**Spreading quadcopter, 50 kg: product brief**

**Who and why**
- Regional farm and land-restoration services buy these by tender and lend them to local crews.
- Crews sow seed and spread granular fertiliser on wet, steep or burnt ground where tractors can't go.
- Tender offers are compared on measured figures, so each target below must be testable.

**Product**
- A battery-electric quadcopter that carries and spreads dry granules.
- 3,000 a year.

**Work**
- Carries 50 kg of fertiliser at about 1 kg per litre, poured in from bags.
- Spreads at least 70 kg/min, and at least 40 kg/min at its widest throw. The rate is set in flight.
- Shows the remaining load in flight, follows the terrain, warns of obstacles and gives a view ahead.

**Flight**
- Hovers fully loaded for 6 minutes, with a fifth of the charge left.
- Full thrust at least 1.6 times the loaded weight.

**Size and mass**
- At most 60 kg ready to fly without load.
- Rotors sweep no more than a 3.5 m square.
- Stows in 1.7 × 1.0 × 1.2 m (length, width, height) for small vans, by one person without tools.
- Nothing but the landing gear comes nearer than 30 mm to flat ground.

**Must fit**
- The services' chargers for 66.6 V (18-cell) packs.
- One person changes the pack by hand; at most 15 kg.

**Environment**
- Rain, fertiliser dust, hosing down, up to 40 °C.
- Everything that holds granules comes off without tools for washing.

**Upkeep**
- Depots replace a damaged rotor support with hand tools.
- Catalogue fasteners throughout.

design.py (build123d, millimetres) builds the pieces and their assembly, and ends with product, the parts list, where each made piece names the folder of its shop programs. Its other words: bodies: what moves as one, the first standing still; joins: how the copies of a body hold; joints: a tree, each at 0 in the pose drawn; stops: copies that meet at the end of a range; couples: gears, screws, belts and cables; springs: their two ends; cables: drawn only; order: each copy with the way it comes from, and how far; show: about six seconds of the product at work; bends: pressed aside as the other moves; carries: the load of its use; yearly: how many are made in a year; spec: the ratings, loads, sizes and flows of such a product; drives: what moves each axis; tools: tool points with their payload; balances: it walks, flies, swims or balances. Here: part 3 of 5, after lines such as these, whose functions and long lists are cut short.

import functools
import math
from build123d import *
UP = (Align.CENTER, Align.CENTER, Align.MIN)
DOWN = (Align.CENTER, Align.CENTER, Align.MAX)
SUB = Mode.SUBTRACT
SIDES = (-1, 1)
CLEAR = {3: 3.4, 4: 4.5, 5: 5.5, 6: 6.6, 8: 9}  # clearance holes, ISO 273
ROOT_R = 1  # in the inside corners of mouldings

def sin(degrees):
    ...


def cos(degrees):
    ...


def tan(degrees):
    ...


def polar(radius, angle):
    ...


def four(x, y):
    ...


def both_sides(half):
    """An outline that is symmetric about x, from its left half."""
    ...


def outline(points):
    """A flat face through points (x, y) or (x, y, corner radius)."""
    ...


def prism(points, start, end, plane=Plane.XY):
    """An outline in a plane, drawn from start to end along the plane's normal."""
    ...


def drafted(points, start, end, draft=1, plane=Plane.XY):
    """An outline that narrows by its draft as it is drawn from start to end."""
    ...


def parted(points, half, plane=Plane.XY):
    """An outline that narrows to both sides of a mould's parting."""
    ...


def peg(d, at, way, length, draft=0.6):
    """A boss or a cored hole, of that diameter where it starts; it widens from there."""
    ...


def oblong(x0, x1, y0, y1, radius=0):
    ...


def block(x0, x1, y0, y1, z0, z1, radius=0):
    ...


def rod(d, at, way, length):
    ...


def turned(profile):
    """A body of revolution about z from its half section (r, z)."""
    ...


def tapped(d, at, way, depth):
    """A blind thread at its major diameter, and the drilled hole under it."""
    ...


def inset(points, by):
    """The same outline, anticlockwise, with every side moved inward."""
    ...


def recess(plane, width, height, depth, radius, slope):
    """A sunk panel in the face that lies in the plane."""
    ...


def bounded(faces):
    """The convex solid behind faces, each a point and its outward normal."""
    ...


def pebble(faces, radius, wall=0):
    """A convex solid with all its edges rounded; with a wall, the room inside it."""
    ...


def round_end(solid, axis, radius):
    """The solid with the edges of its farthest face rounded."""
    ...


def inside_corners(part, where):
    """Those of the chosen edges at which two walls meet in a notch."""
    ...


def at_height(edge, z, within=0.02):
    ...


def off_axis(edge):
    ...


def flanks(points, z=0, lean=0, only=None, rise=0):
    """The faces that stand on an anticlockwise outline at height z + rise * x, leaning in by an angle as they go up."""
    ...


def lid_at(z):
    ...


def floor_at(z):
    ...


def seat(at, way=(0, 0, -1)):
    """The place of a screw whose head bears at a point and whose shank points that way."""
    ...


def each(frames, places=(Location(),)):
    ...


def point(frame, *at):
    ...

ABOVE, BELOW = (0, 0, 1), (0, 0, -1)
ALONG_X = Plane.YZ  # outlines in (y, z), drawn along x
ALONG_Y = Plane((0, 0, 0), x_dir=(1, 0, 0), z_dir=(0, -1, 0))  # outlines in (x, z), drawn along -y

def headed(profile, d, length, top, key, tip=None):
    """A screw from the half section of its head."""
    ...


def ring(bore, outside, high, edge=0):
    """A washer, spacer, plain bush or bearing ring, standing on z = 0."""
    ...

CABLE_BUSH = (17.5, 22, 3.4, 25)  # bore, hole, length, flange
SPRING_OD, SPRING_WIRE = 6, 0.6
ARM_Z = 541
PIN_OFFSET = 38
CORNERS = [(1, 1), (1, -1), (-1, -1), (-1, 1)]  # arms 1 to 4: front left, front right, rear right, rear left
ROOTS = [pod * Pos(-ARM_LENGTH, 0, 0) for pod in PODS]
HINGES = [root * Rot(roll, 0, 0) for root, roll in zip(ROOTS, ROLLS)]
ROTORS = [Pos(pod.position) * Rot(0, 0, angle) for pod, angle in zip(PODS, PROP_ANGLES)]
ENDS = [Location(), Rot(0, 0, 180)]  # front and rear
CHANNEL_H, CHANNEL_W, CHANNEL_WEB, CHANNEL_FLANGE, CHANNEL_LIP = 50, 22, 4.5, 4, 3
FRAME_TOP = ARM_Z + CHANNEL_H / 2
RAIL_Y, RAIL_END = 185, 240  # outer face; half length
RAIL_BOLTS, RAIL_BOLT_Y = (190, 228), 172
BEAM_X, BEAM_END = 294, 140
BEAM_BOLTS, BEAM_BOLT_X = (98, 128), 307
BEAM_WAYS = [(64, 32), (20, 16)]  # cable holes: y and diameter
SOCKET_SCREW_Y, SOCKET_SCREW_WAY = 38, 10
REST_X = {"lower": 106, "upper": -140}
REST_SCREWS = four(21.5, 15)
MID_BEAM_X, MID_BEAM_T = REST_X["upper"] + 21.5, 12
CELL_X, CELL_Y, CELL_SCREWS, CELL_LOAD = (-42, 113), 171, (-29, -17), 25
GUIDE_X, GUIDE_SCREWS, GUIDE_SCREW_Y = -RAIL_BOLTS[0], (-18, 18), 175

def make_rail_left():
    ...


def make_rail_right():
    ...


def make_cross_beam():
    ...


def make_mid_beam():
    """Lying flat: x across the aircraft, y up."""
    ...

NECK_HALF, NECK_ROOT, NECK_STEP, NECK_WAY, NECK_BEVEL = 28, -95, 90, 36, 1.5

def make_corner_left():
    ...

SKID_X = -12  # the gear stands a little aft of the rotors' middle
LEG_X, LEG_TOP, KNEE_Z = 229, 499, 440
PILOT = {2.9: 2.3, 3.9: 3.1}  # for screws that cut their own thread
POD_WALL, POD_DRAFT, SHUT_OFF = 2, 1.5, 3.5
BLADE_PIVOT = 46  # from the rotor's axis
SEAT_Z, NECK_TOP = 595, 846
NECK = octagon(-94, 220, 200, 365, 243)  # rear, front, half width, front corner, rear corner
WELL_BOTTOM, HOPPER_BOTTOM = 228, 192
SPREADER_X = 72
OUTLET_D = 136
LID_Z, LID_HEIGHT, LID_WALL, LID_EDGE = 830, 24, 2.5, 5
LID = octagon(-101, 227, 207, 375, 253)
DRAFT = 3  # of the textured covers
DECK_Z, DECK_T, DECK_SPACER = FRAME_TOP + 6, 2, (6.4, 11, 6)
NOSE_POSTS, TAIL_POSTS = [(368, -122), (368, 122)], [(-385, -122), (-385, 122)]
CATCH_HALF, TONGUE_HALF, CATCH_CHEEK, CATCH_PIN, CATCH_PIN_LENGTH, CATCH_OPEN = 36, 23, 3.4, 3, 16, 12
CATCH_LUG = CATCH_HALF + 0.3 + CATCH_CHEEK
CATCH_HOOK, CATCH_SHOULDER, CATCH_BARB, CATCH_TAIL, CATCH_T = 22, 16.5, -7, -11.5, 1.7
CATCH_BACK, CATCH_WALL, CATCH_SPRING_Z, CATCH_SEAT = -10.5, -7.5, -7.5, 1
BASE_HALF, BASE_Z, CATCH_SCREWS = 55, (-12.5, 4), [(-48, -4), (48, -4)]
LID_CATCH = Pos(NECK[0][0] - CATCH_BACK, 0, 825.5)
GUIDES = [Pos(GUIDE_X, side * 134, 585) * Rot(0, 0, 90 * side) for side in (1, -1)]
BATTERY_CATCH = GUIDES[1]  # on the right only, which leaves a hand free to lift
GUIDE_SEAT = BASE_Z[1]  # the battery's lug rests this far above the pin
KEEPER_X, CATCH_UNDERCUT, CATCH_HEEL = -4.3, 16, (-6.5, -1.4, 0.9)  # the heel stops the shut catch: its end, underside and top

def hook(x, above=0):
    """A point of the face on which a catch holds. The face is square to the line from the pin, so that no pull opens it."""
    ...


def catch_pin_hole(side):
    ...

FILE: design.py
def fin(points, y, thick):
    """A cheek or rib that stands out from a catch's wall, and thins toward its end."""
    reach = max(x for x, *_ in points) + 1
    return prism(points, y - thick, y + thick, ALONG_Y) & drafted(oblong(-y - thick / 2, -y + thick / 2, -100, 100), CATCH_WALL, reach, 0.6, ALONG_X)


def catch_frame(foot):
    """The two cheeks, the ledge under the heel and the two pads behind the tail, which every catch stands in."""
    stop, (low, high) = -CATCH_T * cos(CATCH_OPEN) + (CATCH_TAIL + 0.5) * sin(CATCH_OPEN), BASE_Z
    cheek = [(CATCH_WALL, high - 0.1), (3.8, high - 0.3, 2), *foot]
    return [*(fin(cheek, side * (CATCH_LUG - CATCH_CHEEK / 2), CATCH_CHEEK) for side in SIDES), drafted(oblong(-16, 16, -3.9, CATCH_HEEL[1]), CATCH_WALL, -4.4, 0.6, ALONG_X),
            *(drafted(oblong(side * 5, side * 12, low + 0.2, low + 3.2, 1), CATCH_WALL, stop, 1, ALONG_X) for side in SIDES)]


def catch_holes():
    return [*map(catch_pin_hole, SIDES), peg(SPRING_OD + 0.5, (CATCH_WALL - CATCH_SEAT, 0, CATCH_SPRING_Z), (1, 0, 0), CATCH_SEAT, 1)]


def make_catch_base():
    with BuildPart() as base:
        add(drafted(oblong(-BASE_HALF, BASE_HALF, *BASE_Z, 2.5), CATCH_BACK, CATCH_WALL, 1, ALONG_X))
        add(catch_frame([(3.8, -6, 3), (-1, BASE_Z[0] + 0.3, 2), (CATCH_WALL, BASE_Z[0] + 0.1)]))
        add(catch_holes() + [rod(CLEAR[4], (CATCH_BACK, y, z), (1, 0, 0), FITTING_T) for y, z in CATCH_SCREWS], mode=SUB)
    return base.part


LID_AXIS, LID_OPEN, FITTING_T = (-110, LID_Z), 110, CATCH_WALL - CATCH_BACK
LID_HINGES = [Pos(LID_AXIS[0], y, LID_AXIS[1]) for y in (-90, 90)]
HINGE_REACH, HINGE_HALF, HINGE_CHEEK, HINGE_PIN, HINGE_PIN_LENGTH, HINGE_R = NECK[3][0] - LID_AXIS[0], 7, 3.4, 4, 22, 5
HINGE_SCREWS = [(-16, -16), (16, -16)]


def hinge_screw_holes():
    return [rod(CLEAR[4], (HINGE_REACH, y, z), (-1, 0, 0), FITTING_T + 1) for y, z in HINGE_SCREWS]


@functools.cache
def make_hinge_base():
    face = HINGE_REACH - FITTING_T
    horn = [tuple(point(Rot(0, 0, LID_OPEN), LID[3][0] - LID_AXIS[0] + z * tan(DRAFT) - 0.03, z, 0)[:2]) for z in (5, 9)]  # the open lid leans on it
    with BuildPart() as base:
        add(parted([(3, -2), (-3, 2), *horn, (-12.5, 2, 2), (-5, -9, 8), (face + 0.5, -24), (face + 0.5, -6), (4, -6, 2)], 2, ALONG_Y))
        add([peg(2 * HINGE_R - 1, (0, side * HINGE_HALF, 0), (0, -side, 0), HINGE_HALF, 1) for side in SIDES])
        add([drafted(oblong(face - HINGE_SCREWS[1][0] * tan(0.55), HINGE_REACH + 2, -26, -5), 0, side * 23, 0.55, ALONG_Y) for side in SIDES])
        split(bisect_by=Plane.YZ.offset(HINGE_REACH), keep=Keep.BOTTOM)
        add([rod(HINGE_PIN, (0, -HINGE_HALF, 0), (0, 1, 0), 2 * HINGE_HALF), *hinge_screw_holes()], mode=SUB)
    return base.part


GASKET_T, GASKET_IN = 8, (9, 16)  # soft foam, squeezed from 8 to 5.5 by a hand on the lid


def make_lid_gasket():
    with BuildPart() as gasket:
        with BuildSketch():
            add(outline([(x, y, 14) for x, y in inset(NECK, GASKET_IN[0])]))
            add(outline([(x, y, 7) for x, y in inset(NECK, GASKET_IN[1] + 2)]), mode=SUB)
        extrude(amount=GASKET_T)
    return gasket.part


# ---------------------------------------------------------------- battery and load cells
BATTERY = both_sides([(-130, 110), (-138, 122), (-254, 122), (-268, 108)])
BATTERY_Z, BATTERY_SEAM, BATTERY_LIFT = (340, 648), 604, 320
PLUG_X, PLUG_Z, BLADE_X, BLADE_Y = (-292, -268), 580, -280, BEAM_WAYS[1][0]
LUG_PLAY, LUG_HALF = 0.4, 40  # the lugs reach well to both sides of the pack's centre of mass
FLUTE_HALF, FLUTE_DEPTH, FLUTE_PLAY = 24, 6, 0.4  # the guides run in the flutes long before the contacts meet
SOCKET_HALF, SOCKET_GAP, SOCKET_FLOAT, DATA_PINS = 45, 1.5, 1, (-3, 3)  # the socket bears no weight, and its contacts float
BATTERY_LUG = [(side * (GUIDES[0].position.Y + x), GUIDES[0].position.Z + z) for side in SIDES
               for x, z in [(KEEPER_X, GUIDE_SEAT), hook(KEEPER_X, -LUG_PLAY), hook(CATCH_BARB - 1, -LUG_PLAY)][::-side]]

def make_battery():
    rear, front, half = BATTERY[3][0], BATTERY[0][0], BATTERY[1][1]
    middle = (rear + front) / 2
    with BuildPart() as battery:
        add(pebble(flanks(BATTERY) + flanks(BATTERY, BATTERY_Z[1] - 14, 35) + floor_at(BATTERY_Z[0]) + lid_at(BATTERY_Z[1]), 3))
        add(prism(BATTERY, BATTERY_SEAM, BATTERY_SEAM + 2) - prism(inset(BATTERY, 1.5), BATTERY_SEAM, BATTERY_SEAM + 2), mode=SUB)
        add([block(GUIDE_X - FLUTE_HALF, GUIDE_X + FLUTE_HALF, y, y + FLUTE_DEPTH, BATTERY_Z[0], GUIDES[0].position.Z + GUIDE_SEAT) for y in (half - FLUTE_DEPTH, -half)], mode=SUB)
        add(block(middle - 36, middle + 36, -86, 86, BATTERY_Z[1] - 22, BATTERY_Z[1], 12), mode=SUB)
        add(prism([(-96, BATTERY_Z[1] - 24), (96, BATTERY_Z[1] - 24), (96, BATTERY_Z[1] + 2), (78, BATTERY_Z[1] + 18), (-78, BATTERY_Z[1] + 18), (-96, BATTERY_Z[1] + 2)], middle - 11, middle + 11, ALONG_X))
        add(prism([(-68, BATTERY_Z[1] - 22, 6), (68, BATTERY_Z[1] - 22, 6), (68, BATTERY_Z[1] + 6, 6), (-68, BATTERY_Z[1] + 6, 6)], middle - 12, middle + 12, ALONG_X), mode=SUB)  # the handle
        add([block(front - 20, front - 10, y, y + 1.4, 358, 512) for y in (half - 1, -half - 0.4)])  # runners
        add([block(front - 2, front, side * 92 - 10, side * 92 + 10, z, z + 4) for side in SIDES for z in range(362, 530, 8)], mode=SUB)  # the ribbed strips on its front
        add(prism(BATTERY_LUG, GUIDE_X - LUG_HALF, GUIDE_X + LUG_HALF, ALONG_X))
        add(block(PLUG_X[0], PLUG_X[1] + 2, -45, 45, PLUG_Z, PLUG_Z + 42, 4))
        add([block(BLADE_X - 2 - SOCKET_FLOAT, BLADE_X + 2 + SOCKET_FLOAT, y - 9 - 2 * SOCKET_FLOAT, y + 9 + 2 * SOCKET_FLOAT, PLUG_Z, PLUG_Z + 24) for y in (-BLADE_Y, BLADE_Y)], mode=SUB)
        add(block(BLADE_X - 3, BLADE_X + 3, -6, 6, PLUG_Z, PLUG_Z + 12), mode=SUB)
    return battery.part


def make_battery_socket():
    with BuildPart() as socket:
        add(block(-BEAM_X, -270, -SOCKET_HALF, SOCKET_HALF, ARM_Z - 16, PLUG_Z - SOCKET_GAP))
        for y in (-BLADE_Y, BLADE_Y):
            add([block(BLADE_X - 2, BLADE_X + 2, y - 9, y + 9, PLUG_Z - SOCKET_GAP, PLUG_Z + 16), drafted(oblong(BLADE_X - 2, BLADE_X + 2, y - 9, y + 9), PLUG_Z + 16, PLUG_Z + 20, 20)])
        add([rod(2, (BLADE_X, y, PLUG_Z - SOCKET_GAP), ABOVE, 10) for y in DATA_PINS])
        add([rod(5, (-BEAM_X, side * SOCKET_SCREW_Y, ARM_Z), (1, 0, 0), 12) for side in SIDES], mode=SUB)
    return socket.part


GUIDE_FOOT, GUIDE_GUSSET, GUIDE_DROP, GUIDE_FLOOR = 4, 31, 66, FRAME_TOP - GUIDES[0].position.Z
GUIDE_UNDER = [(CATCH_WALL - 1, GUIDE_FLOOR - 100), (CATCH_WALL, GUIDE_FLOOR, 1.5), (70, GUIDE_FLOOR), (70, GUIDE_FLOOR - 100)]


def under_guide():
    """The room under the guide's foot, with the holes for its screws and for the rail bolt's head."""
    y = GUIDES[0].position.Y
    holes = [(CLEAR[4], GUIDE_SCREW_Y, at) for at in GUIDE_SCREWS] + [(11.5, RAIL_BOLT_Y, 0)]
    return prism(GUIDE_UNDER, -50, 50, ALONG_Y) + [peg(d, (x - y, at, GUIDE_FLOOR), ABOVE, GUIDE_FOOT + 1, -0.6) for d, x, at in holes]


@functools.cache
def make_battery_guide():
    """In its catch's axes."""
    floor, end, screws_x = GUIDE_FLOOR, RAIL_Y - 2 - GUIDES[0].position.Y, GUIDE_SCREW_Y - GUIDES[0].position.Y
    low, tip, flank = floor - GUIDE_DROP, CATCH_BACK - FLUTE_DEPTH - 0.5, FLUTE_HALF - FLUTE_PLAY
    top = lambda x: floor + GUIDE_FOOT + (screws_x - x) * tan(0.55)
    plate = both_sides([(GUIDE_SEAT, CATCH_LUG + 0.5), (floor - 5, CATCH_LUG + 0.5, 6), (floor - 22, flank + 3, 6), (low, flank + 3, 3)])
    with BuildPart() as guide:
        add(drafted([(y, z, *r) for z, y, *r in plate], CATCH_BACK, CATCH_WALL, 0.6, ALONG_X))
        add(prism(both_sides([(end, 27, 4), (GUIDE_GUSSET + 1, 28, 2), (GUIDE_GUSSET + 1, CATCH_LUG - 0.1), (CATCH_WALL, CATCH_LUG + 0.3)]), floor - 2, 0) & prism([(CATCH_WALL, floor - 2), (end, floor), *((x, top(x)) for x in (end, CATCH_WALL))], -50, 50, ALONG_Y))
        add(catch_frame([(GUIDE_GUSSET, floor + GUIDE_FOOT + 3, 2), (GUIDE_GUSSET, floor + 1), (CATCH_WALL, floor + 1)]))
        for side in SIDES:  # a runner with a lead-in
            add(drafted([(side * a, b) for a, b in ((flank - 3.2, low + 1), (flank, low + 1), (flank, -10), (flank - 2, 0), (flank - 3.2, 0))], CATCH_BACK, tip, 0.6, ALONG_X)
                & prism([(tip, low), (CATCH_BACK, low), (CATCH_BACK, 0), (CATCH_BACK - 2, 0), (tip, -10)], -CATCH_LUG, CATCH_LUG, ALONG_Y))
        add([under_guide(), *catch_holes()], mode=SUB)
        fillet(inside_corners(guide.part, lambda edge: edge.length > 80 or edge.length > 30 and at_height(edge, floor + GUIDE_FOOT, 1) and abs((edge @ 0.5).Y) < CATCH_LUG - 2), ROOT_R)
    return guide.part


CELL_BEAM, CELL_HEAD = 16, 11  # its height; half the width of its loaded end
# Two angles stay on the hopper and spread its load. They rest on the cells; four thumb screws free them, and the hopper lifts out
SADDLE_T, SADDLE_LEGS, SADDLE_LENGTH, SADDLE_BOLTS, SADDLE_SCREW_DROP = 3, (35, 20), 190, (-50, 50), 13
SADDLE_X, SADDLE_Y, SADDLE_SCREWS = sum(CELL_X) / 2 + CELL_LOAD, CELL_Y + CELL_HEAD + SADDLE_T, [side * (CELL_X[1] - CELL_X[0]) / 2 for side in SIDES]
SADDLES = [Pos(SADDLE_X, side * SADDLE_Y, SEAT_Z) * Rot(0, 0, 90 - 90 * side) for side in (1, -1)]
SADDLE_BOLT_AT = [(SADDLE_X + x, side * CELL_Y) for side in (1, -1) for x in SADDLE_BOLTS]
CELL_TOP = SEAT_Z - SADDLE_T - FRAME_TOP
CELL_THREAD = ((CELL_LOAD, -CELL_HEAD, SEAT_Z - SADDLE_SCREW_DROP - FRAME_TOP), (0, 1, 0), 2 * CELL_HEAD)
CELLS = [Pos(x, side * CELL_Y, FRAME_TOP) for side in (1, -1) for x in CELL_X]


@functools.cache
def make_load_cell():
    with BuildPart() as cell:
        add([prism([(-35, 0), (-11, 0), (-11, 2), (15, 2), (15, CELL_BEAM), (-35, CELL_BEAM)], -10, 10, ALONG_Y), block(15, 35, -CELL_HEAD, CELL_HEAD, 2, CELL_TOP)])
        with BuildSketch(ALONG_Y):
            with Locations((2, 9)):
                SlotOverall(20, 9)
        extrude(amount=10, both=True, mode=SUB)
        add([rod(CLEAR[4], (x, 0, 0), ABOVE, CELL_BEAM) for x in CELL_SCREWS] + [rod(5, *CELL_THREAD)], mode=SUB)
    return cell.part


def saddle_holes():
    """Where each hole starts, its direction and its diameter."""
    return [((x, CELL_Y - SADDLE_Y, 0), BELOW, CLEAR[6]) for x in SADDLE_BOLTS] + [((x, 0, -SADDLE_SCREW_DROP), (0, -1, 0), CLEAR[5]) for x in SADDLE_SCREWS]


@functools.cache
def make_saddle():
    """Its outer corner lies along x, and y points outward."""
    wide, high = SADDLE_LEGS
    with BuildPart() as saddle:
        with BuildSketch(ALONG_X):
            add(outline([(0, 0), (-wide, 0), (-wide, -SADDLE_T), (-SADDLE_T, -SADDLE_T), (-SADDLE_T, -high), (0, -high)]))
        extrude(amount=SADDLE_LENGTH / 2, both=True)
        add([rod(d, at, way, SADDLE_T) for at, way, d in saddle_holes()], mode=SUB)
    return saddle.part


# ---------------------------------------------------------------- spreader; x runs along the belt
SPREADER_TURN = 45
SPREADER = Pos(SPREADER_X, 0, 0) * Rot(0, 0, SPREADER_TURN)
SPREADER_BOLTS = [polar(90, a) for a in (-45, 90, 180)]
CHUTE_R, CHUTE_WALL, CHUTE_BOTTOM, JOINT_Z, PLATE_UNDER = OUTLET_D / 2, 2.2, 85, 134, 130
SPREADER_BOLT_Z = PLATE_UNDER - 4
# The gate runs under a flat cover, behind a felt wiper. Three thumb screws hold that cover to a ring under the hopper.
NUT_RING_T, GATE_COVER_T, WIPER_R, WIPER_T = 6, 4, 72.5, 5
RING_SCREWS, THUMB_SCREWS = [polar(80, 5 + 60 * k) for k in range(6)], [polar(104, a) for a in (-25, 100, 215)]
RING_Z = HOPPER_BOTTOM - NUT_RING_T
DECK_UNDER, DECK_FACE, GATE_Z, GATE_T = 177, RING_Z - GATE_COVER_T, 179.6, 2
GRIT_HOLES = [polar(79, a) for a in (72, 105, 165, 198)]  # what passes the wiper falls out here
DECK_R, PLUG_ANGLE = 86, 45
SPREADER_PLUG, PLUG_D, PLUG_ENDS, PLUG_SCREWS = Rot(0, 0, PLUG_ANGLE) * Pos(106, 0, 162) * Rot(-90, 0, 0), 20, (-16, 45), [(-15, 0), (15, 0)]
WINDOW_R, WINDOW_ANGLE, GATE_SWING = (23, 66), 58, 60
MODULE, GATE_TEETH, PINION_TEETH, BACKLASH = 2, 80, 20, 0.5
SERVO_ANGLE, HORN_D, HORN_T, HORN_TOP, HORN_SCREWS = 135, 20, 4, 16.4, [(0, -7), (0, 7)]
SERVO = Rot(0, 0, SERVO_ANGLE) * Pos(MODULE * (GATE_TEETH + PINION_TEETH) / 2, 0, GATE_Z - HORN_TOP) * Rot(0, 0, 90)
SERVO_SCREWS = [(-34.85, -5), (-34.85, 5), (14.65, -5), (14.65, 5)]
BELT_SPAN, BELT_TAKE_UP, PULLEY_TEETH, BELT_PITCH, BELT_W = 165, 3, 30, 3, 9  # 420-3MGT-9
PULLEY_Z, PULLEY_H = 136, 21
DRIVE_SCREWS, HEAD_SCREWS, HEAD_R = [(BELT_SPAN + x, y) for x, y in four(16.6, 16.6)], [(BELT_SPAN, -39), (BELT_SPAN, 39)], 35
DISC_BEARING, DISC_BEARING_Z, SEAL = (12, 17.1, 28, 8), (92, PULLEY_Z + PULLEY_H), (12, 22, 7)  # 6001
BEARING_SEAT, SEAT_STOCK = DISC_BEARING[2] + 0.04, 0.3  # bored after moulding; the rings are set in retaining compound
TUNNEL_HALF, HOUSING_WALL, BRACKET_T = 22, 2.5, 3.4
TUNNEL_ROOF = [(98, DECK_FACE), (124, PULLEY_Z + PULLEY_H + 3.5)]
DISC_Z, DISC_R, DISC_HUB, DISC_T, DISC_DISH, VANES = 37, 140, (45, 68), 2.5, 3, 6
SPINDLE_D, SPINDLE_FLAT, SPINDLE_Z, DISC_THREAD = 12, 5, (DISC_HUB[0] - 0.1, 196.3), 12
# The stirrer runs free on a crank of the spindle: the load holds it back, so that it shakes by 1.8 at 0.2 m/s and only creeps round.
STIRRER_Z, STIRRER_THROW, STIRRER_BUSH, STIRRER_REACH, STIRRER_THREAD = 184, 1.8, (8, 10, 12, 15), 58, 10
CRANK_D = STIRRER_BUSH[0] - 0.04
GUARD_Z, GUARD_R, GUARD_RIBS, GUARD_WALL = 56, 220, 18, 2
GUARD_PLAY = 0.08  # the screws draw this shut
GUARD_SCREWS = [polar(79, 20 + 90 * k) for k in range(4)]
CUP_BOTTOM = 76


def windows(angle):
    """The two outlet windows, about that angle."""
    edge = WINDOW_ANGLE / 2
    fan = outline([(0, 0), polar(150, -edge), polar(150, edge)]) & Face(Wire.make_circle(WINDOW_R[1]), [Wire.make_circle(WINDOW_R[0])])
    fan = fan.faces()[0]
    return [Rot(0, 0, angle + turn) * fan.fillet_2d(3, fan.vertices()) for turn in (0, 180)]


def tooth(teeth):
    """One involute tooth that points along x."""
    pitch = MODULE * teeth / 2
    base, root, tip = pitch * cos(20), pitch - 1.25 * MODULE, pitch + MODULE
    roll = lambda r: math.degrees(math.sqrt((r / base) ** 2 - 1) - math.acos(base / r))
    half = lambda r: 90 / teeth - math.degrees(BACKLASH / 4 / pitch) + roll(pitch) - roll(r)
    low = max(base, root)
    with BuildLine(mode=Mode.PRIVATE) as line:
        for side in SIDES:
            ThreePointArc(*(polar(r, side * half(r)) for r in (low, (low + tip) / 2, tip)))
        Line(*(polar(tip, side * half(tip)) for side in SIDES))
        Polyline(*(polar(r, side * half(low)) for r, side in ((low, -1), (root - 6, -1), (root - 6, 1), (low, 1))))
    return Face(line.wire())


def sector(radius, start, end):
    return (outline([(0, 0), *(polar(2 * radius, start + (end - start) * k / 3) for k in range(4))]) & Face(Wire.make_circle(radius))).faces()[0]


GATE_TOOTHED = range(-15, 2)  # teeth, counted from the pinion
GATE_PLAIN_R, GATE_BORE = 76, 32.5


def make_gate():
    step = 360 / GATE_TEETH
    with BuildPart() as gate:
        with BuildSketch():
            Circle(GATE_PLAIN_R)
            add(sector(MODULE * (GATE_TEETH / 2 - 1.25), SERVO_ANGLE + step * GATE_TOOTHED[0], SERVO_ANGLE + step * (GATE_TOOTHED[-1] + 1)))
            add([Rot(0, 0, SERVO_ANGLE + step * (k + 0.5)) * tooth(GATE_TEETH) for k in GATE_TOOTHED])
            Circle(GATE_BORE / 2, mode=SUB)
            add(windows(90 - GATE_SWING), mode=SUB)
        extrude(amount=GATE_T)
    return gate.part


SPLINE_D = 5.9


def make_gate_pinion():
    with BuildPart() as pinion:
        with BuildSketch():
            Circle(MODULE * (PINION_TEETH / 2 - 1.25))
            with PolarLocations(0, PINION_TEETH):
                add(tooth(PINION_TEETH))
            Circle(SPLINE_D / 2 + 0.1, mode=SUB)
        extrude(amount=GATE_T)
        with Locations(*((x, y, GATE_T) for x, y in HORN_SCREWS)):
            CounterSinkHole(CLEAR[3] / 2, 1.12 * 3, counter_sink_angle=90)
    return pinion.part


def hung(d, at, low, high):
    """A boss that hangs from a housing's top."""
    return peg(d, (*at, low), ABOVE, high - low, 0.55)


def cored(d, at, low, high):
    return peg(d, (*at, low), ABOVE, high - low, -0.55)


def web(start, end, low, high, thick=2):
    x, y, length = end[0] - start[0], end[1] - start[1], math.dist(start, end)
    return Pos(*start) * Rot(0, 0, math.degrees(math.atan2(y, x))) * drafted(oblong(0, length, -thick / 2, thick / 2), low, high, -0.55)


def chute(low, high, columns, d):
    """Its wall, and screw columns that are tied to it."""
    ties = [web(at, [v * (CHUTE_R + 1) / math.hypot(*at) for v in at], low, high) for at in columns]
    return [hung(2 * (CHUTE_R + CHUTE_WALL), (0, 0), low, high) - cored(2 * CHUTE_R, (0, 0), low, high), *ties, *(hung(d, at, low, high) for at in columns)]


def plug_holes(reach=1):
    return [SPREADER_PLUG * peg(d, (x, y, -BRACKET_T - 1), ABOVE, BRACKET_T + 1 + reach) for d, (x, y) in [(PLUG_D + 0.3, (0, 0)), *((CLEAR[3] - 0.1, at) for at in PLUG_SCREWS)]]


def gate_room(grow=0):
    """For gate and pinion; the sector's ends are the gate's stops."""
    step, more = 360 / GATE_TEETH, 0.3 + math.degrees(grow / GATE_PLAIN_R)
    with BuildSketch(mode=Mode.PRIVATE) as room:
        Circle(GATE_PLAIN_R + 0.6 + grow)
        add(sector(MODULE * (GATE_TEETH / 2 + 1) + 0.6 + grow, SERVO_ANGLE + step * GATE_TOOTHED[0] - more, SERVO_ANGLE + step * (GATE_TOOTHED[-1] + 1) + GATE_SWING + more))
        with Locations((SERVO.position.X, SERVO.position.Y)):
            Circle(MODULE * (PINION_TEETH / 2 + 1) + 0.8 + grow)
    return room.face()


@functools.cache
def deck_moulding():
    """Every wall hangs from its top."""
    seat_z, floor, wall, r = DISC_BEARING_Z[1], GATE_Z - 0.1, HOUSING_WALL, BEARING_SEAT / 2 - SEAT_STOCK
    under_roof = lambda by: prism([(-50, 0), (250, 0), (250, TUNNEL_ROOF[1][1] - by), *((x - 0.4 * by, z - by) for x, z in TUNNEL_ROOF[::-1]), (-50, DECK_FACE - by)], -60, 60, ALONG_Y)
    tunnel = lambda half, draft: drafted([(-half, -half, half - 0.5), (BELT_SPAN, -half), (BELT_SPAN, half), (-half, half, half - 0.5)], JOINT_Z, DECK_FACE, draft)
    servo_screws, level = [point(SERVO, x, y, 0)[:2] for x, y in SERVO_SCREWS], SPREADER_PLUG.position.Z
    with BuildPart() as deck:
        add([tunnel(TUNNEL_HALF, -0.55), hung(2 * HEAD_R - 4, (BELT_SPAN, 0), JOINT_Z, DECK_FACE), web(*HEAD_SCREWS, JOINT_Z, DECK_FACE, 3), *(hung(8, at, JOINT_Z, DECK_FACE) for at in HEAD_SCREWS)])
        add(under_roof(0), mode=Mode.INTERSECT)
        add(chute(JOINT_Z, DECK_FACE, SPREADER_BOLTS, 10.4))
        add((tunnel(TUNNEL_HALF - CHUTE_WALL, 0.55) + cored(2 * (HEAD_R - 2 - CHUTE_WALL), (BELT_SPAN, 0), JOINT_Z, DECK_FACE)) & under_roof(wall), mode=SUB)
        with BuildSketch(Plane.XY.offset(floor)):
            Circle(DECK_R)
            with Locations(Pos(SERVO.position.X, SERVO.position.Y) * Rot(0, 0, SERVO_ANGLE + 90) * Pos(-7, 4)):
                RectangleRounded(68, 60, 12)
        extrude(amount=DECK_FACE - floor)
        add([prism(gate_room(wall), DECK_UNDER, floor), hung(32, (0, 0), seat_z, floor), *(hung(6, at, SERVO.position.Z + SERVO_EAR, floor) for at in servo_screws)])
        add(SPREADER_PLUG * bounded([((21, 14, 0), (1, tan(1), 0)), ((-36.5, 0, 0), (-1, 0, 0)), ((0, 14, 0), (0, 1, 0)), ((0, level - DECK_FACE, 0), (0, -1, 0)),
                                     ((0, 0, 0), ABOVE), ((0, 0, -BRACKET_T), (0, tan(0.55), -1))]))  # the plug's bracket
        add(prism(gate_room(), floor, DECK_FACE) - rod(GATE_BORE - 0.5, (0, 0, floor), ABOVE, 5), mode=SUB)
        add([prism(face, DECK_UNDER, DECK_FACE) for face in windows(90)], mode=SUB)
        shoulder, lip = seat_z + DISC_BEARING[3], DECK_FACE - SEAL[2]
        add(turned([(0, seat_z), (r + 0.9, seat_z), (r + 0.1, seat_z + 0.8), (r, shoulder), (12.6, shoulder), (12.4, lip - 1.5), (9.5, lip - 1.5), (9.5, lip),
                    (SEAL[1] / 2 - 0.06, lip), (SEAL[1] / 2, DECK_FACE - 0.6), (SEAL[1] / 2 + 0.6, DECK_FACE), (0, DECK_FACE)]), mode=SUB)
        add([cored(PILOT[2.9] + 0.1, at, SERVO.position.Z + SERVO_EAR, DECK_UNDER + 1) for at in servo_screws] + [SERVO * rod(HORN_D + 1, (0, 0, 11), ABOVE, 7)], mode=SUB)
        add([cored(6.2, at, JOINT_Z, DECK_FACE) for at in SPREADER_BOLTS] + [cored(PILOT[3.9] + 0.1, at, JOINT_Z, TUNNEL_ROOF[1][1] - 2) for at in HEAD_SCREWS], mode=SUB)
        add([rod(5, (x, y, DECK_UNDER), ABOVE, floor - DECK_UNDER) for x, y in GRIT_HOLES] + plug_holes(), mode=SUB)
        fillet(inside_corners(deck.part, lambda edge: at_height(edge, DECK_UNDER) and not 17 < off_axis(edge) < CHUTE_R - 1 or at_height(edge, TUNNEL_ROOF[1][1] - wall)), ROOT_R)
    return deck.part


def make_spreader_deck():
    with BuildPart() as deck:
        add(deck_moulding())
        add(rod(BEARING_SEAT, (0, 0, DISC_BEARING_Z[1]), ABOVE, DISC_BEARING[3]), mode=SUB)
    return deck.part


def make_spreader_plug():
    """Socket and plug, mated; its flange lies on z = 0."""
    with BuildPart() as plug:
        with BuildSketch():
            Circle(PLUG_D / 2 + 3)
            SlotCenterPoint((0, 0), PLUG_SCREWS[1], 9)
            with Locations(*PLUG_SCREWS):
                Circle(CLEAR[3] / 2, mode=SUB)
        extrude(amount=3)
        add([rod(PLUG_D, (0, 0, PLUG_ENDS[0]), ABOVE, PLUG_ENDS[1] - PLUG_ENDS[0]), rod(PLUG_D + 4, (0, 0, 18), ABOVE, 14)])
    return plug.part


def lobes(places, width):
    """Arms that reach from the outlet's rim out to holes."""
    return [SlotCenterPoint((0.85 * x, 0.85 * y), (x, y), width, mode=Mode.PRIVATE) for x, y in places]


def make_gate_cover():
    with BuildPart() as cover:
        with BuildSketch():
            Circle(DECK_R)
            with Locations((SERVO.position.X, SERVO.position.Y)):
                Circle(MODULE * (PINION_TEETH / 2 + 1) + 4)
            add(lobes(SPREADER_BOLTS + THUMB_SCREWS, 16))
            Circle(WIPER_R, mode=SUB)
            with Locations(*THUMB_SCREWS):
                Circle(CLEAR[5] / 2, mode=SUB)
        extrude(amount=GATE_COVER_T)
        with Locations(*((x, y, GATE_COVER_T) for x, y in SPREADER_BOLTS)):
            CounterSinkHole(CLEAR[5] / 2, 5.6, counter_sink_angle=90)
    return cover.part


def make_gate_wiper():
    return ring(OUTLET_D, 2 * WIPER_R - 0.2, WIPER_T)


@functools.cache
def body_moulding():
    low, r = DISC_BEARING_Z[0], BEARING_SEAT / 2 - SEAT_STOCK
    with BuildPart() as body:
        add(chute(CHUTE_BOTTOM, JOINT_Z, GUARD_SCREWS, 8))
        add([hung(d, at, PLATE_UNDER, JOINT_Z) for d, at in ((2 * TUNNEL_HALF + 0.6, (0, 0)), (2 * HEAD_R, (BELT_SPAN, 0)), *((11, at) for at in HEAD_SCREWS))])
        add([web((0, 0), (BELT_SPAN, 0), PLATE_UNDER, JOINT_Z, 2 * TUNNEL_HALF), web((-CHUTE_R - 1, 0), (CHUTE_R + 1, 0), low + 6, JOINT_Z, 2.6), hung(33.6, (0, 0), low - 2, JOINT_Z)])
        for at in SPREADER_BOLTS:
            root = [v * (CHUTE_R + 1) / math.hypot(*at) for v in at]
            add([hung(11, at, SPREADER_BOLT_Z, JOINT_Z), web(at, root, PLATE_UNDER + 1, JOINT_Z, 10), web(at, root, SPREADER_BOLT_Z, JOINT_Z, 2.6)])
        add(turned([(0, low - 2), (10, low - 2), (10, low), (r, low), (r + 0.1, low + 9), (14.4, low + 10), (14.8, JOINT_Z), (0, JOINT_Z)]), mode=SUB)
        add([hung(d, at, SPREADER_BOLT_Z, JOINT_Z) for places, d in ((SPREADER_BOLTS, CLEAR[5] - 0.1), (HEAD_SCREWS, CLEAR[4] - 0.1)) for at in places], mode=SUB)
        for (x, y), d in (*((at, CLEAR[4]) for at in DRIVE_SCREWS), ((BELT_SPAN, 0), 26.6)):  # the motor slides to tighten the belt
            add(drafted(oblong(x - (d + BELT_TAKE_UP) / 2, x + (d + BELT_TAKE_UP) / 2, y - d / 2, y + d / 2, d / 2 - 0.1), PLATE_UNDER, JOINT_Z, -1), mode=SUB)
        add([hole for at in GUARD_SCREWS for hole in (cored(PILOT[3.9] + 0.1, at, CHUTE_BOTTOM, CHUTE_BOTTOM + 12), hung(4.2, at, CHUTE_BOTTOM + 13.5, JOINT_Z))], mode=SUB)
        add(Pos(BELT_SPAN, 0) * CUP_LEAD * drafted(oblong(CUP_BORE / 2, HEAD_R - 0.5, 0.3 - CUP_SLOT / 2, CUP_SLOT / 2 - 0.3), PLATE_UNDER, CUP_CABLE_Z + CUP_SLOT / 2, 0.6))  # shuts the cup's slot over the lead
        fillet(inside_corners(body.part, lambda edge: at_height(edge, PLATE_UNDER) and off_axis(edge) < CHUTE_R - 2 or edge.bounding_box().size.Z > 45), 0.8)
    return body.part


def make_spreader_body():
    with BuildPart() as body:
        add(body_moulding())
        add(rod(BEARING_SEAT, (0, 0, DISC_BEARING_Z[0]), ABOVE, 12), mode=SUB)
    return body.part


# The cup takes the motor's heat through a pad and gives it to the rotors' wash. Its slot is open to the rim, and passes over the lead.
CUP_EAR, CUP_CABLE_Z, CUP_SLOT, CUP_LEAD, CUP_BORE, CUP_FLOOR = 3, 108, 7, Rot(0, 0, 135), 62, CUP_BOTTOM + 2
CUP_PROFILE = [(0, CUP_BOTTOM), (HEAD_R - 2, CUP_BOTTOM, 2), (HEAD_R - 2, PLATE_UNDER - 10), (HEAD_R, PLATE_UNDER - 8), (HEAD_R, PLATE_UNDER), (0, PLATE_UNDER)]
HEAT_PAD = (0, 52, 2.5)


def make_motor_cup():
    with BuildPart() as cup:
        revolve(Plane.XZ * outline(CUP_PROFILE), Axis.Z)
        with BuildSketch(Plane.XY.offset(PLATE_UNDER)) as flange:
            Circle(HEAD_R)
            SlotCenterPoint((0, 0), (0, HEAD_SCREWS[1][1]), 10)
            fillet([v for v in flange.vertices() if abs(math.hypot(v.X, v.Y) - HEAD_R) < 0.01 and abs(v.Y) > 1], 4.2)
        extrude(amount=-CUP_EAR)
        add([rod(CUP_BORE, (0, 0, CUP_FLOOR), ABOVE, 60), CUP_LEAD * block(0, 40, -CUP_SLOT / 2, CUP_SLOT / 2, CUP_CABLE_Z - CUP_SLOT / 2, PLATE_UNDER)], mode=SUB)
        add([rod(CLEAR[4], (0, y, PLATE_UNDER), BELOW, CUP_EAR) for _, y in HEAD_SCREWS], mode=SUB)
    return cup.part


DRIVE_R, DRIVE_SHAFT = 28.5, 10


def make_disc_motor():
    with BuildPart() as motor:
        revolve(Plane.XZ * outline([(0, CUP_BOTTOM + 4), (DRIVE_R, CUP_BOTTOM + 4, 2), (DRIVE_R, PLATE_UNDER), (13, PLATE_UNDER), (13, PLATE_UNDER + 2), (DRIVE_SHAFT / 2 + 0.05, PLATE_UNDER + 2),
                                    (DRIVE_SHAFT / 2 + 0.05, PLATE_UNDER - 12), (0, PLATE_UNDER - 12)]), Axis.Z)
        add([rod(4, (x - BELT_SPAN, y, PLATE_UNDER), BELOW, 8) for x, y in DRIVE_SCREWS], mode=SUB)
    return motor.part


def make_disc_motor_shaft():
    with BuildPart() as shaft:
        add(rod(DRIVE_SHAFT, (0, 0, PLATE_UNDER - 12), ABOVE, PULLEY_Z + PULLEY_H - PLATE_UNDER + 11))
        add(block(DRIVE_SHAFT / 2 - 1, 10, -6, 6, PULLEY_Z, 170), mode=SUB)
    return shaft.part


PULLEY_R = PULLEY_TEETH * BELT_PITCH / (2 * math.pi) - 0.38
PULLEY_SCREW_Z = 16


def pulley(bore):
    with BuildPart() as wheel:
        with BuildSketch(Plane.XY.offset(1)):
            Circle(PULLEY_R)
            with PolarLocations(PULLEY_R - 0.3, PULLEY_TEETH):
                Circle(0.9, mode=SUB)
        extrude(amount=BELT_W + 1)
        with Locations((0, 0, 0), (0, 0, BELT_W + 2)):
            Cylinder(PULLEY_R + 2.5, 1, align=UP)
        Cylinder(11, PULLEY_H - 1, align=UP)
        Cylinder(8, PULLEY_H, align=UP)
        Hole(bore / 2)
        add(rod(4, (0, 0, PULLEY_SCREW_Z), (1, 0, 0), 11), mode=SUB)
    return wheel.part


def make_belt():
    with BuildPart() as belt:
        with BuildSketch():
            SlotCenterPoint((BELT_SPAN / 2, 0), (0, 0), 2 * PULLEY_R + 2.5)
            SlotCenterPoint((BELT_SPAN / 2, 0), (0, 0), 2 * PULLEY_R + 0.02, mode=SUB)
        extrude(amount=BELT_W)
    return belt.part


@functools.cache
def set_screw(d, length):  # ISO 4026
    return headed([(0.4 * d, 0), (d / 2, -0.1 * d)], d, length, 0, d / 2)


SPINDLE_COLLAR = (DISC_BEARING_Z[0] + DISC_BEARING[3], PULLEY_Z)
SPINDLE_PROFILE = [(0, SPINDLE_Z[0]), (SPINDLE_D / 2 - 0.8, SPINDLE_Z[0]), (SPINDLE_D / 2, SPINDLE_Z[0] + 0.8), (SPINDLE_D / 2, SPINDLE_COLLAR[0]), (7.5, SPINDLE_COLLAR[0]), (7.5, SPINDLE_COLLAR[1]),
                   (SPINDLE_D / 2, SPINDLE_COLLAR[1]), (SPINDLE_D / 2, STIRRER_Z), (0, STIRRER_Z)]
CRANK_PROFILE = [(0, STIRRER_Z), (CRANK_D / 2, STIRRER_Z), (CRANK_D / 2, SPINDLE_Z[1] - 0.4), (CRANK_D / 2 - 0.4, SPINDLE_Z[1]), (0, SPINDLE_Z[1])]
SPINDLE_FLATS = [(SPINDLE_Z[0] - 1, DISC_HUB[1]), (PULLEY_Z + PULLEY_SCREW_Z - 4.5, PULLEY_Z + PULLEY_SCREW_Z + 4.5)]


def make_spindle():
    with BuildPart() as spindle:
        revolve(Plane.XZ * outline(SPINDLE_PROFILE), Axis.Z)
        add(Pos(STIRRER_THROW, 0) * turned(CRANK_PROFILE))
        add([block(SPINDLE_FLAT, 10, -10, 10, *span) for span in SPINDLE_FLATS], mode=SUB)
        add([tapped(4, (STIRRER_THROW, 0, SPINDLE_Z[1]), BELOW, STIRRER_THREAD), tapped(5, (0, 0, SPINDLE_Z[0]), ABOVE, DISC_THREAD)], mode=SUB)
    return spindle.part


STIRRER_H = STIRRER_BUSH[2] - 1


def make_stirrer():
    """Three rounded fingers, which crack no seed."""
    finger = pebble(flanks(both_sides([(STIRRER_REACH, 3), (2, 5)])) + floor_at(STIRRER_H / 2 - 2.2) + lid_at(STIRRER_H / 2 + 2.2), 1.8)
    with BuildPart() as stirrer:
        add([peg(16, (0, 0, STIRRER_H / 2), way, STIRRER_H / 2, -1) for way in (ABOVE, BELOW)])
        add([Rot(0, 0, 120 * k) * finger for k in range(3)])
        Hole(STIRRER_BUSH[1] / 2)
    return stirrer.part


def disc_bore():
    """It keys onto the spindle's flat."""
    low, high = DISC_HUB
    return peg(SPINDLE_D + 0.1, (0, 0, high), BELOW, high - low, 0.55) & bounded([((SPINDLE_FLAT + 0.05, 0, high), (1, 0, tan(0.55)))])


def make_disc():
    (low, high), z, t = DISC_HUB, DISC_Z, DISC_T
    under = [(DISC_R, z + DISC_DISH), (33.3, z, 6), (9.2, z + 14.2, 1), (9, low), (0, low)]
    with BuildPart() as disc:
        add([Rot(0, 0, 360 / VANES * k) * drafted([(37, 0, 1.1), (DISC_R - 4, -22, 1.1), (DISC_R - 3.4, -19.2, 1.1), (37.6, 2.8, 1.1)], z, z + 18, 0.6) for k in range(VANES)])
        revolve(Plane.XZ * outline([*under, (0, high), (DISC_R, high)]), Axis.Z, mode=Mode.INTERSECT)
        revolve(Plane.XZ * outline([*under, (0, high), (9, high), (9.2, z + 17.1, 3), (34, z + t, 4), (DISC_R - 0.1, z + DISC_DISH + t)]), Axis.Z)
        fillet(inside_corners(disc.part, lambda edge: off_axis(edge) > 36), ROOT_R)
        add(disc_bore(), mode=SUB)
    return disc.part


def make_shaft_seal():  # DIN 3760 A
    r, outside, w = SEAL[0] / 2, SEAL[1] / 2, SEAL[2]
    with BuildPart() as seal:
        revolve(Plane.XZ * outline([(r + 1.5, 0), (outside - 0.4, 0), (outside, 0.7), (outside, w - 0.7), (outside - 0.4, w), (outside - 1.3, w), (outside - 1.4, 2), (r + 2.1, 2),
                                    (r + 2.5, w - 0.4), (r + 1.6, w - 0.4), (r, w - 2), (r + 1.4, 2)]), Axis.Z)
    return seal.part


SERVO_EAR, SERVO_Z, SERVO_COLLAR = 2.5, (-26.7, 10), 11.6


def make_servo_case():  # standard size
    with BuildPart() as case:
        add([block(-30.3, 10.1, -10, 10, *SERVO_Z, 1), block(-37.35, 17.15, -10, 10, 0, SERVO_EAR, 1.6)])
        add([rod(d, (x, 0, SERVO_Z[1]), ABOVE, SERVO_COLLAR - SERVO_Z[1]) for d, x in ((13, 0), (10, -8))])
        add([rod(4.4, (x, y, 0), ABOVE, SERVO_EAR) for x, y in SERVO_SCREWS] + [rod(SPLINE_D + 0.4, (0, 0, SERVO_COLLAR), BELOW, 2)], mode=SUB)
    return case.part


def make_servo_output():
    """The shaft with the disc horn that comes on it."""
    with BuildPart() as output:
        add([rod(SPLINE_D, (0, 0, SERVO_COLLAR - 2), ABOVE, HORN_TOP - SERVO_COLLAR + 3.5), rod(HORN_D, (0, 0, HORN_TOP), BELOW, HORN_T)])
        add([rod(3, (x, y, HORN_TOP), BELOW, HORN_T) for x, y in HORN_SCREWS], mode=SUB)
    return output.part


def make_nut_ring():
    with BuildPart() as part:
        with BuildSketch():
            Circle(CHUTE_R + 9)
            add(lobes(RING_SCREWS + THUMB_SCREWS, 14))
            Circle(CHUTE_R, mode=SUB)
            with Locations(*RING_SCREWS, *THUMB_SCREWS):
                Circle(2.5, mode=SUB)
        extrude(amount=NUT_RING_T)
    return part.part


GUARD_PROFILE = [(-10, -8), (GUARD_R + 3, -8), (GUARD_R - 2, 5, 3.5), (118, 16), (88, CHUTE_BOTTOM - GUARD_Z), (-10, CHUTE_BOTTOM - GUARD_Z)]


@functools.cache
def guard_body(wall=0):
    """Its rim on z = 0."""
    profile = [(max(r, 0), *rest) for r, *rest in inset(GUARD_PROFILE, wall)]
    (r1, z1, _), (r0, z0) = GUARD_PROFILE[2:4]
    fall, bead = math.degrees(math.atan2(z0 - z1, r1 - r0)), 6
    with BuildPart() as rib:
        with BuildSketch():
            SlotCenterPoint((50, 0), (10, 0), 2 * (bead - wall))
            split(bisect_by=Plane.XZ)
        revolve(axis=Axis.X)
    with BuildPart() as guard:
        revolve(Plane.XZ * outline(profile), Axis.Z)
        add([Rot(0, 0, 360 / GUARD_RIBS * (k + 0.25)) * Pos(r0, 0, z0 - 3.2) * Rot(0, fall, 0) * rib.part for k in range(GUARD_RIBS)])
        grow = wall * (tan(25) - 1 / cos(25))
        lug = recess(Plane((121, 0, 7 - wall), x_dir=(1, 0, 0), z_dir=BELOW), 74 + 2 * grow, 30 + 2 * grow, 17, 13 + grow, 25)
        lug = lug.fillet(3 - wall, lug.edges().group_by(Axis.Z)[-1])
        add([Rot(0, 0, 45 + 90 * k) * lug for k in range(4)])
    return guard.part


def make_guard():
    with BuildPart() as guard:
        add(guard_body())
        add(guard_body(GUARD_WALL), mode=SUB)
        split(bisect_by=Plane.XY)
        Hole(CHUTE_R, 50)
        with Locations(*GUARD_SCREWS):
            Hole(CLEAR[4] / 2, 50)
    return guard.part


# ---------------------------------------------------------------- electrics
DECK_TOP = DECK_Z + DECK_T
BOARD_T, BOARD_CORNER = 1.6, 3
# Each board is potted in a tray, and has sealed sockets that stand out of the resin; the covers only keep the weather off.
POT_WALL, POT_GAP, BOARD_POST, POT_COVER, POT_BOSS = 1.5, 1, 6.5, 7.5, 6
PARTS_ROOM = (-1.5, BOARD_T + 6)  # the resin also fills this room, between the board's parts
POT_TOP = BOARD_POST + BOARD_T + POT_COVER
CONTROL_AT, CONTROL_SIZE = (350, 0), (80, 110)
POWER_AT, POWER_SIZE = (-352, -66), (70, 90)
# The plugs of each board, from its middle.
CONTROL_PLUGS = {"trunk": (-31, 0), "arm 1": (-32, 37), "arm 2": (-32, -37), "arm 3": (-32, -21), "arm 4": (-32, 21), "cell 1": (-3, 48), "cell 2": (-19, 48), "cell 3": (-3, -48),
                 "cell 4": (-19, -48), "rtk": (16, 48), "radio": (16, -48), "imu": (33, 0), "radar": (33, 24)}
POWER_PLUGS = {"converter": (-14, 37), "standby": (2, 37), "battery": (16, 37), "trunk": (26, -22), "spreader": (28, 12), "radar": (28, -4)}
IMU_AT, RTK_AT, RADIO_AT, CONVERTER_AT, STANDBY_AT, FUSES_AT = (414, 0), (338, 93), (338, -93), (-352, 56), (-407, 56), (-391, 0)
UNIT_SIZES = {"imu": (34, 44, 20), "rtk": (44, 36, 14), "radio": (44, 36, 14), "converter": (62, 58, 22), "standby": (30, 46, 14), "fuses": (30, 56, 24)}
BAR_X, BAR_HALF, BAR_W, BAR_T, BAR_Z = (-414, -372), 84, 16, 6, 550  # plus and minus
BAR_SCREWS, CARRIER_SCREWS = (-43, 43), [(-400, -96), (-400, 96)]
LUG_LENGTH, LUG_T = 26, 2
FEEDS, FEED_D = [(x, 0) for x in BAR_X], 7  # from each bar a lead runs in a tube, 18 mm straight up into the fuse block
TAIL_DECK_BUSH = (-334, 112)
NOSE_DECK_WAY = (414, 52, 14, 30)
ARM_PLUG_X = (-112, -66)  # from the hinge face


@functools.cache
def make_arm_plug():
    """The socket, bonded into the corner block, and the arm's plug that locks onto it; along x."""
    with BuildPart() as plug:
        add([rod(d, (x, 0, 0), (1, 0, 0), ARM_PLUG_X[1] - x) for d, x in ((NECK_WAY - 3, ARM_PLUG_X[0]), (NECK_WAY - 0.2, NECK_ROOT), (NECK_WAY + 2, -NECK_STEP))])
    return plug.part


def board_holes(size):
    return four(size[0] / 2 - 5, size[1] / 2 - 5)


def ears(width):
    return [(0, side * (width / 2 + 4)) for side in SIDES]


def unit_holes(kind):
    return ears(UNIT_SIZES[kind][1])


def tray_holes(size):
    return ears(size[1] + 2 * (POT_GAP + POT_WALL))


def moved(at, points):
    return [(at[0] + x, at[1] + y) for x, y in points]

def bare_board(size):
    with BuildPart() as board:
        with BuildSketch():
            RectangleRounded(*size, BOARD_CORNER)
            with Locations(*board_holes(size)):
                Circle(1.6, mode=SUB)
        extrude(amount=BOARD_T)
    return board.part


def make_control_board():
    return bare_board(CONTROL_SIZE)


def make_power_board():
    return bare_board(POWER_SIZE)


def pot_plan(size, grow=0):
    x, y = (length / 2 + POT_GAP + grow for length in size)
    return oblong(-x, x, -y, y, BOARD_CORNER + grow)


def pot_room(size):
    """The inside of a tray, round its four bosses."""
    room = drafted(pot_plan(size), POT_TOP + 1, POT_WALL, 0.6) - [peg(POT_BOSS, (x, y, BOARD_POST), BELOW, BOARD_POST, 1) for x, y in board_holes(size)]
    return round_end(room, -Axis.Z, 0.8)


def board_tray(size):
    reach = tray_holes(size)[1][1] + 4
    with BuildPart() as tray:
        add([drafted(pot_plan(size, POT_WALL + 0.2), 0, POT_TOP + 1, 0.6), drafted(oblong(-8, 8, -reach, reach, 3), 0, 3)])
        add(pot_room(size), mode=SUB)
        add([rod(PILOT[2.9], (x, y, BOARD_POST), BELOW, 5.3) for x, y in board_holes(size)] + [rod(CLEAR[3], (x, y, 0), ABOVE, 3) for x, y in tray_holes(size)], mode=SUB)
    return tray.part


def plug_lies_across(size, place):
    """Sockets lie along the board's nearest edge."""
    return abs(place[1]) > size[1] / 2 - 10


def potting(size, plugs):
    with BuildPart() as resin:
        add(pot_room(size))
        split(bisect_by=Plane.XY.offset(POT_TOP), keep=Keep.BOTTOM)
        add(prism(pot_plan(size, -POT_GAP), *(BOARD_POST + z for z in PARTS_ROOM)), mode=SUB)
        with BuildSketch(Plane.XY.offset(POT_TOP)):
            for name, place in plugs.items():
                with Locations(place):
                    Rectangle(12.5 if name == "trunk" else 10.5, 11, rotation=90 * plug_lies_across(size, place))
        extrude(amount=-POT_COVER, mode=SUB)
    return resin.part


def make_control_tray():
    return board_tray(CONTROL_SIZE)


def make_power_tray():
    return board_tray(POWER_SIZE)


@functools.cache
def unit(kind):
    """A sealed module with two ears."""
    length, width, high = UNIT_SIZES[kind]
    with BuildPart() as part:
        add([block(-length / 2, length / 2, -width / 2, width / 2, 0, high, 4), block(-8, 8, -width / 2 - 8, width / 2 + 8, 0, 3, 3)])
        if kind == "converter":
            with Locations((0, 0, high)), GridLocations(8, 0, 6, 1):
                Box(4, width, 6, align=DOWN, mode=SUB)
        with Locations(*unit_holes(kind)):
            Hole(CLEAR[3] / 2, 5)
    return part.part


NOSE_DECK_PLAN = both_sides([(436, 70, 8), (386, 140, 8), (BEAM_X + 2, 140, 5)])
TAIL_DECK_PLAN = both_sides([(-300, 138, 3), (-400, 138, 8), (-428, 96, 8)])
NOSE_UNIT_SCREWS = moved(IMU_AT, unit_holes("imu")) + moved(RTK_AT, unit_holes("rtk")) + moved(RADIO_AT, unit_holes("radio")) + moved(CONTROL_AT, tray_holes(CONTROL_SIZE))
TAIL_UNIT_SCREWS = (moved(CONVERTER_AT, unit_holes("converter")) + moved(STANDBY_AT, unit_holes("standby")) + moved(FUSES_AT, [hole[::-1] for hole in unit_holes("fuses")])
                    + moved(POWER_AT, tray_holes(POWER_SIZE)))
CONTROL_POSTS, POWER_POSTS = moved(CONTROL_AT, board_holes(CONTROL_SIZE)), moved(POWER_AT, board_holes(POWER_SIZE))


def deck(plan, end, for_m3, for_m4, windows, bushes=(), feeds=()):
    with BuildPart() as plate:
        with BuildSketch():
            add(outline(plan))
            for places, d in (([(end * BEAM_BOLT_X, side * y) for side in SIDES for y in BEAM_BOLTS], CLEAR[6]), (for_m3, CLEAR[3]), (for_m4, CLEAR[4]), (bushes, CABLE_BUSH[1]), (feeds, FEED_D + 1)):
                for at in places:
                    with Locations(at):
                        Circle(d / 2, mode=SUB)
            for x, y, length, width in windows:
                with Locations((x, y)):
                    RectangleRounded(length, width, 6, mode=SUB)
        extrude(amount=DECK_T)
    return plate.part


def make_nose_deck():
    return deck(NOSE_DECK_PLAN, 1, NOSE_UNIT_SCREWS, NOSE_POSTS, [NOSE_DECK_WAY, (*CONTROL_AT, 60, 96)])


def make_tail_deck():
    return deck(TAIL_DECK_PLAN, -1, TAIL_UNIT_SCREWS, TAIL_POSTS + CARRIER_SCREWS, [(*POWER_AT, 54, 78), (*CONVERTER_AT, 46, 42)], [TAIL_DECK_BUSH], FEEDS)


# Each bar takes the pack's lead and those of the left and right arms; the front bar is turned end for end.
BAR_STUDS = (-72, -BLADE_Y, 56)
BARS = [Pos(x, 0, BAR_Z) * Rot(0, 0, turn) for x, turn in zip(BAR_X, (0, 180))]
STUDS = [Pos(point(bar, 0, y, 0)) for bar in BARS for y in BAR_STUDS]


@functools.cache
def make_bus_bar():
    with BuildPart() as bar:
        with BuildSketch():
            RectangleRounded(BAR_W, 2 * BAR_HALF, 3)
            for places, d in ((BAR_STUDS, 6), (BAR_SCREWS, CLEAR[4])):
                with Locations(*((0, y) for y in places)):
                    Circle(d / 2, mode=SUB)
        extrude(amount=BAR_T)
    return bar.part


# Carrier and cover part at the leads' height. Each pole has a chamber of its own, and only insulated leads pass its walls.
CHAMBERS, CHAMBER_HALF, CHAMBER_WALL, CHAMBER_FLOOR = [(x - BAR_W / 2 - 1.5, x + LUG_LENGTH + 3) for x in BAR_X], BAR_HALF + 1.5, 2, ARM_Z - 8
PACK_LEAD, ARM_LEAD, ARM_LEAD_Z = 11, 6.5, 3.4


def lead_ways():
    """The pack's lead, or two arms' one above the other, from each lug forward."""
    ways = []
    for x, y, _ in (stud.position for stud in STUDS):
        half, high = (PACK_LEAD / 2 + 0.3, 0) if round(abs(y)) == BLADE_Y else (ARM_LEAD / 2 + 0.3, ARM_LEAD_Z)
        way = [(y + side * (half + 0.2 * (not end)), ARM_Z + end * side * (high + half), abs(end) * (half - 0.1)) for side in SIDES for end in (-1, 0, 1)]
        ways.append(prism(way, x, -BEAM_X, ALONG_X))
    return ways


CHAMBER_PLAN = inset(oblong(CHAMBERS[0][0], CHAMBERS[1][1], -CHAMBER_HALF, CHAMBER_HALF, 2), -CHAMBER_WALL - 0.7)


def chamber_outside(to):
    way = math.copysign(1, to - ARM_Z)
    return round_end(drafted(CHAMBER_PLAN, ARM_Z, to + way * CHAMBER_WALL, SHUT_OFF), Axis((0, 0, 0), (0, 0, way)), 2.5)


def chamber_half(to):
    """From the parting to the inside of the roof, or of the floor."""
    way, (x, y) = math.copysign(1, to - ARM_Z), CARRIER_SCREWS[1]
    with BuildPart(mode=Mode.PRIVATE) as half:
        add([chamber_outside(to), drafted(oblong(x - 6, x + 6, -y - 6, y + 6, 5), ARM_Z, ARM_Z + 3 * way)])
        add([round_end(drafted(oblong(*span, -CHAMBER_HALF, CHAMBER_HALF, 2), ARM_Z, to, 0.6), Axis((0, 0, 0), (0, 0, way)), 1) for span in CHAMBERS] + lead_ways(), mode=SUB)
    return half.part


def feed_holes():
    return [peg(3.7, (x, y, BAR_Z + BAR_T), ABOVE, DECK_TOP - BAR_Z - BAR_T) for x, y in FEEDS]


def make_bar_carrier():
    roof_z, screws = BAR_Z + BAR_T, [(x, y) for x in BAR_X for y in BAR_SCREWS]
    with BuildPart() as carrier:
        add(chamber_half(roof_z))
        add([peg(d, (x, y, top), BELOW, top - foot) for d, places, foot, top in ((8, screws, roof_z, roof_z + 13), (8, CARRIER_SCREWS, ARM_Z, DECK_Z), (FEED_D, FEEDS, roof_z, DECK_TOP - 0.2)) for x, y in places])
        add([drafted(oblong(x - 1.1, x + 1.1, math.copysign(CHAMBER_HALF + 0.5, y), y), ARM_Z, roof_z - 1, 0.6) for x, y in CARRIER_SCREWS])
        add([peg(PILOT[3.9] + 0.1, (x, y, z), way, deep, -0.5) for places, z, way, deep in ((screws, roof_z, ABOVE, 11), (CARRIER_SCREWS, ARM_Z, ABOVE, 14.5), (CARRIER_SCREWS, DECK_Z, BELOW, 14.5))
             for x, y in places], mode=SUB)
        add(feed_holes() + [rod(7.5, (stud.position.X, stud.position.Y, roof_z), ABOVE, 0.6) for stud in STUDS], mode=SUB)
    return carrier.part


def make_bar_cover():
    with BuildPart() as cover:
        add(chamber_half(CHAMBER_FLOOR))
        add([rod(CLEAR[4], (x, y, ARM_Z), BELOW, 3) for x, y in CARRIER_SCREWS], mode=SUB)
    return cover.part


LUG_DROP = -9


@functools.cache
def make_cable_lug():
    """Hangs under a bar; its barrel points forward."""
    with BuildPart() as lug:
        add(prism([(-7, 0), (-7, -LUG_T), (7, -LUG_T), (12, LUG_DROP - 1), (15, LUG_DROP - 1), (15, LUG_DROP + 2), (8, 0)], -6, 6, ALONG_Y))
        add(rod(12, (12, 0, LUG_DROP), (1, 0, 0), LUG_LENGTH - 12))
        Hole(3.2, 5)
    return lug.part


# ---------------------------------------------------------------- where everything stands
FLIP, ALONG_PIN, OUTWARD = Rot(180, 0, 0), Rot(-90, 0, 0), Rot(0, 90, 0)  # z turned down, to y and to x
FRAME_BOTTOM = ARM_Z - CHANNEL_H / 2
LEGS = [(SKID_X + a * LEG_X, b * RAIL_BOLT_Y, b) for a, b in CORNERS]
BEAM_BOLT_AT = [(end * BEAM_BOLT_X, side * y) for end in (1, -1) for side in SIDES for y in BEAM_BOLTS]
REST_SCREW_AT = [(x + dx, side, ARM_Z + z) for x in REST_X.values() for side in (1, -1) for dx, z in REST_SCREWS]
BOARD_POST_AT = CONTROL_POSTS + POWER_POSTS
UNITS_AT = {"imu": IMU_AT, "rtk": RTK_AT, "radio": RADIO_AT, "converter": CONVERTER_AT, "standby": STANDBY_AT, "fuses": FUSES_AT}
CATCHES = [LID_CATCH, BATTERY_CATCH]
LID_FIXINGS = [(LID_CATCH, CATCH_BACK, -1, y, z) for y, z in CATCH_SCREWS] + [(hinge, HINGE_REACH, 1, y, z) for hinge in LID_HINGES for y, z in HINGE_SCREWS]
PIVOTS = each(ROTORS, [Rot(0, 0, turn) * Pos(BLADE_PIVOT, 0, 0) for turn in (0, 180)])
BOTH_ENDS = [Location(), FLIP]
DRIVE, CRANK = SPREADER * Pos(BELT_SPAN, 0, 0), SPREADER * Pos(STIRRER_THROW, 0, 0)
FOLD_WASHER, RING_WASHER, HOPPER_WASHER, STIRRER_WASHER = (8.4, 16, 1.6), (5.3, 15, 1), (6.4, 18, 1.6), (4.3, 12, 1)
FOLD_PINS = [at * Pos(0, PIN_OFFSET) * turn for at, turn in zip(HINGES, (FLIP, Location(), FLIP, Location()))]  # z down, to the pin's head; the nut is on top


def screws(places, z, way=BELOW):
    return [seat((x, y, z), way) for x, y in places]


if __name__ == "__main__":
    assembly = Compound(children=[
        Pos(0, RAIL_Y, ARM_Z) * make_rail_left(),  # Left rail
        Pos(0, -RAIL_Y, ARM_Z) * make_rail_right(),  # Right rail
        *[end * Pos(BEAM_X, 0, ARM_Z) * Rot(0, 0, -90) * make_cross_beam() for end in ENDS],  # Cross beam
        Plane((MID_BEAM_X - MID_BEAM_T / 2, 0, ARM_Z), x_dir=(0, 1, 0), z_dir=(1, 0, 0)).location * make_mid_beam(),  # Mid beam
        *[at * make_corner_left() for at in (ROOTS[0], ROOTS[3] * FLIP)],  # Left corner block
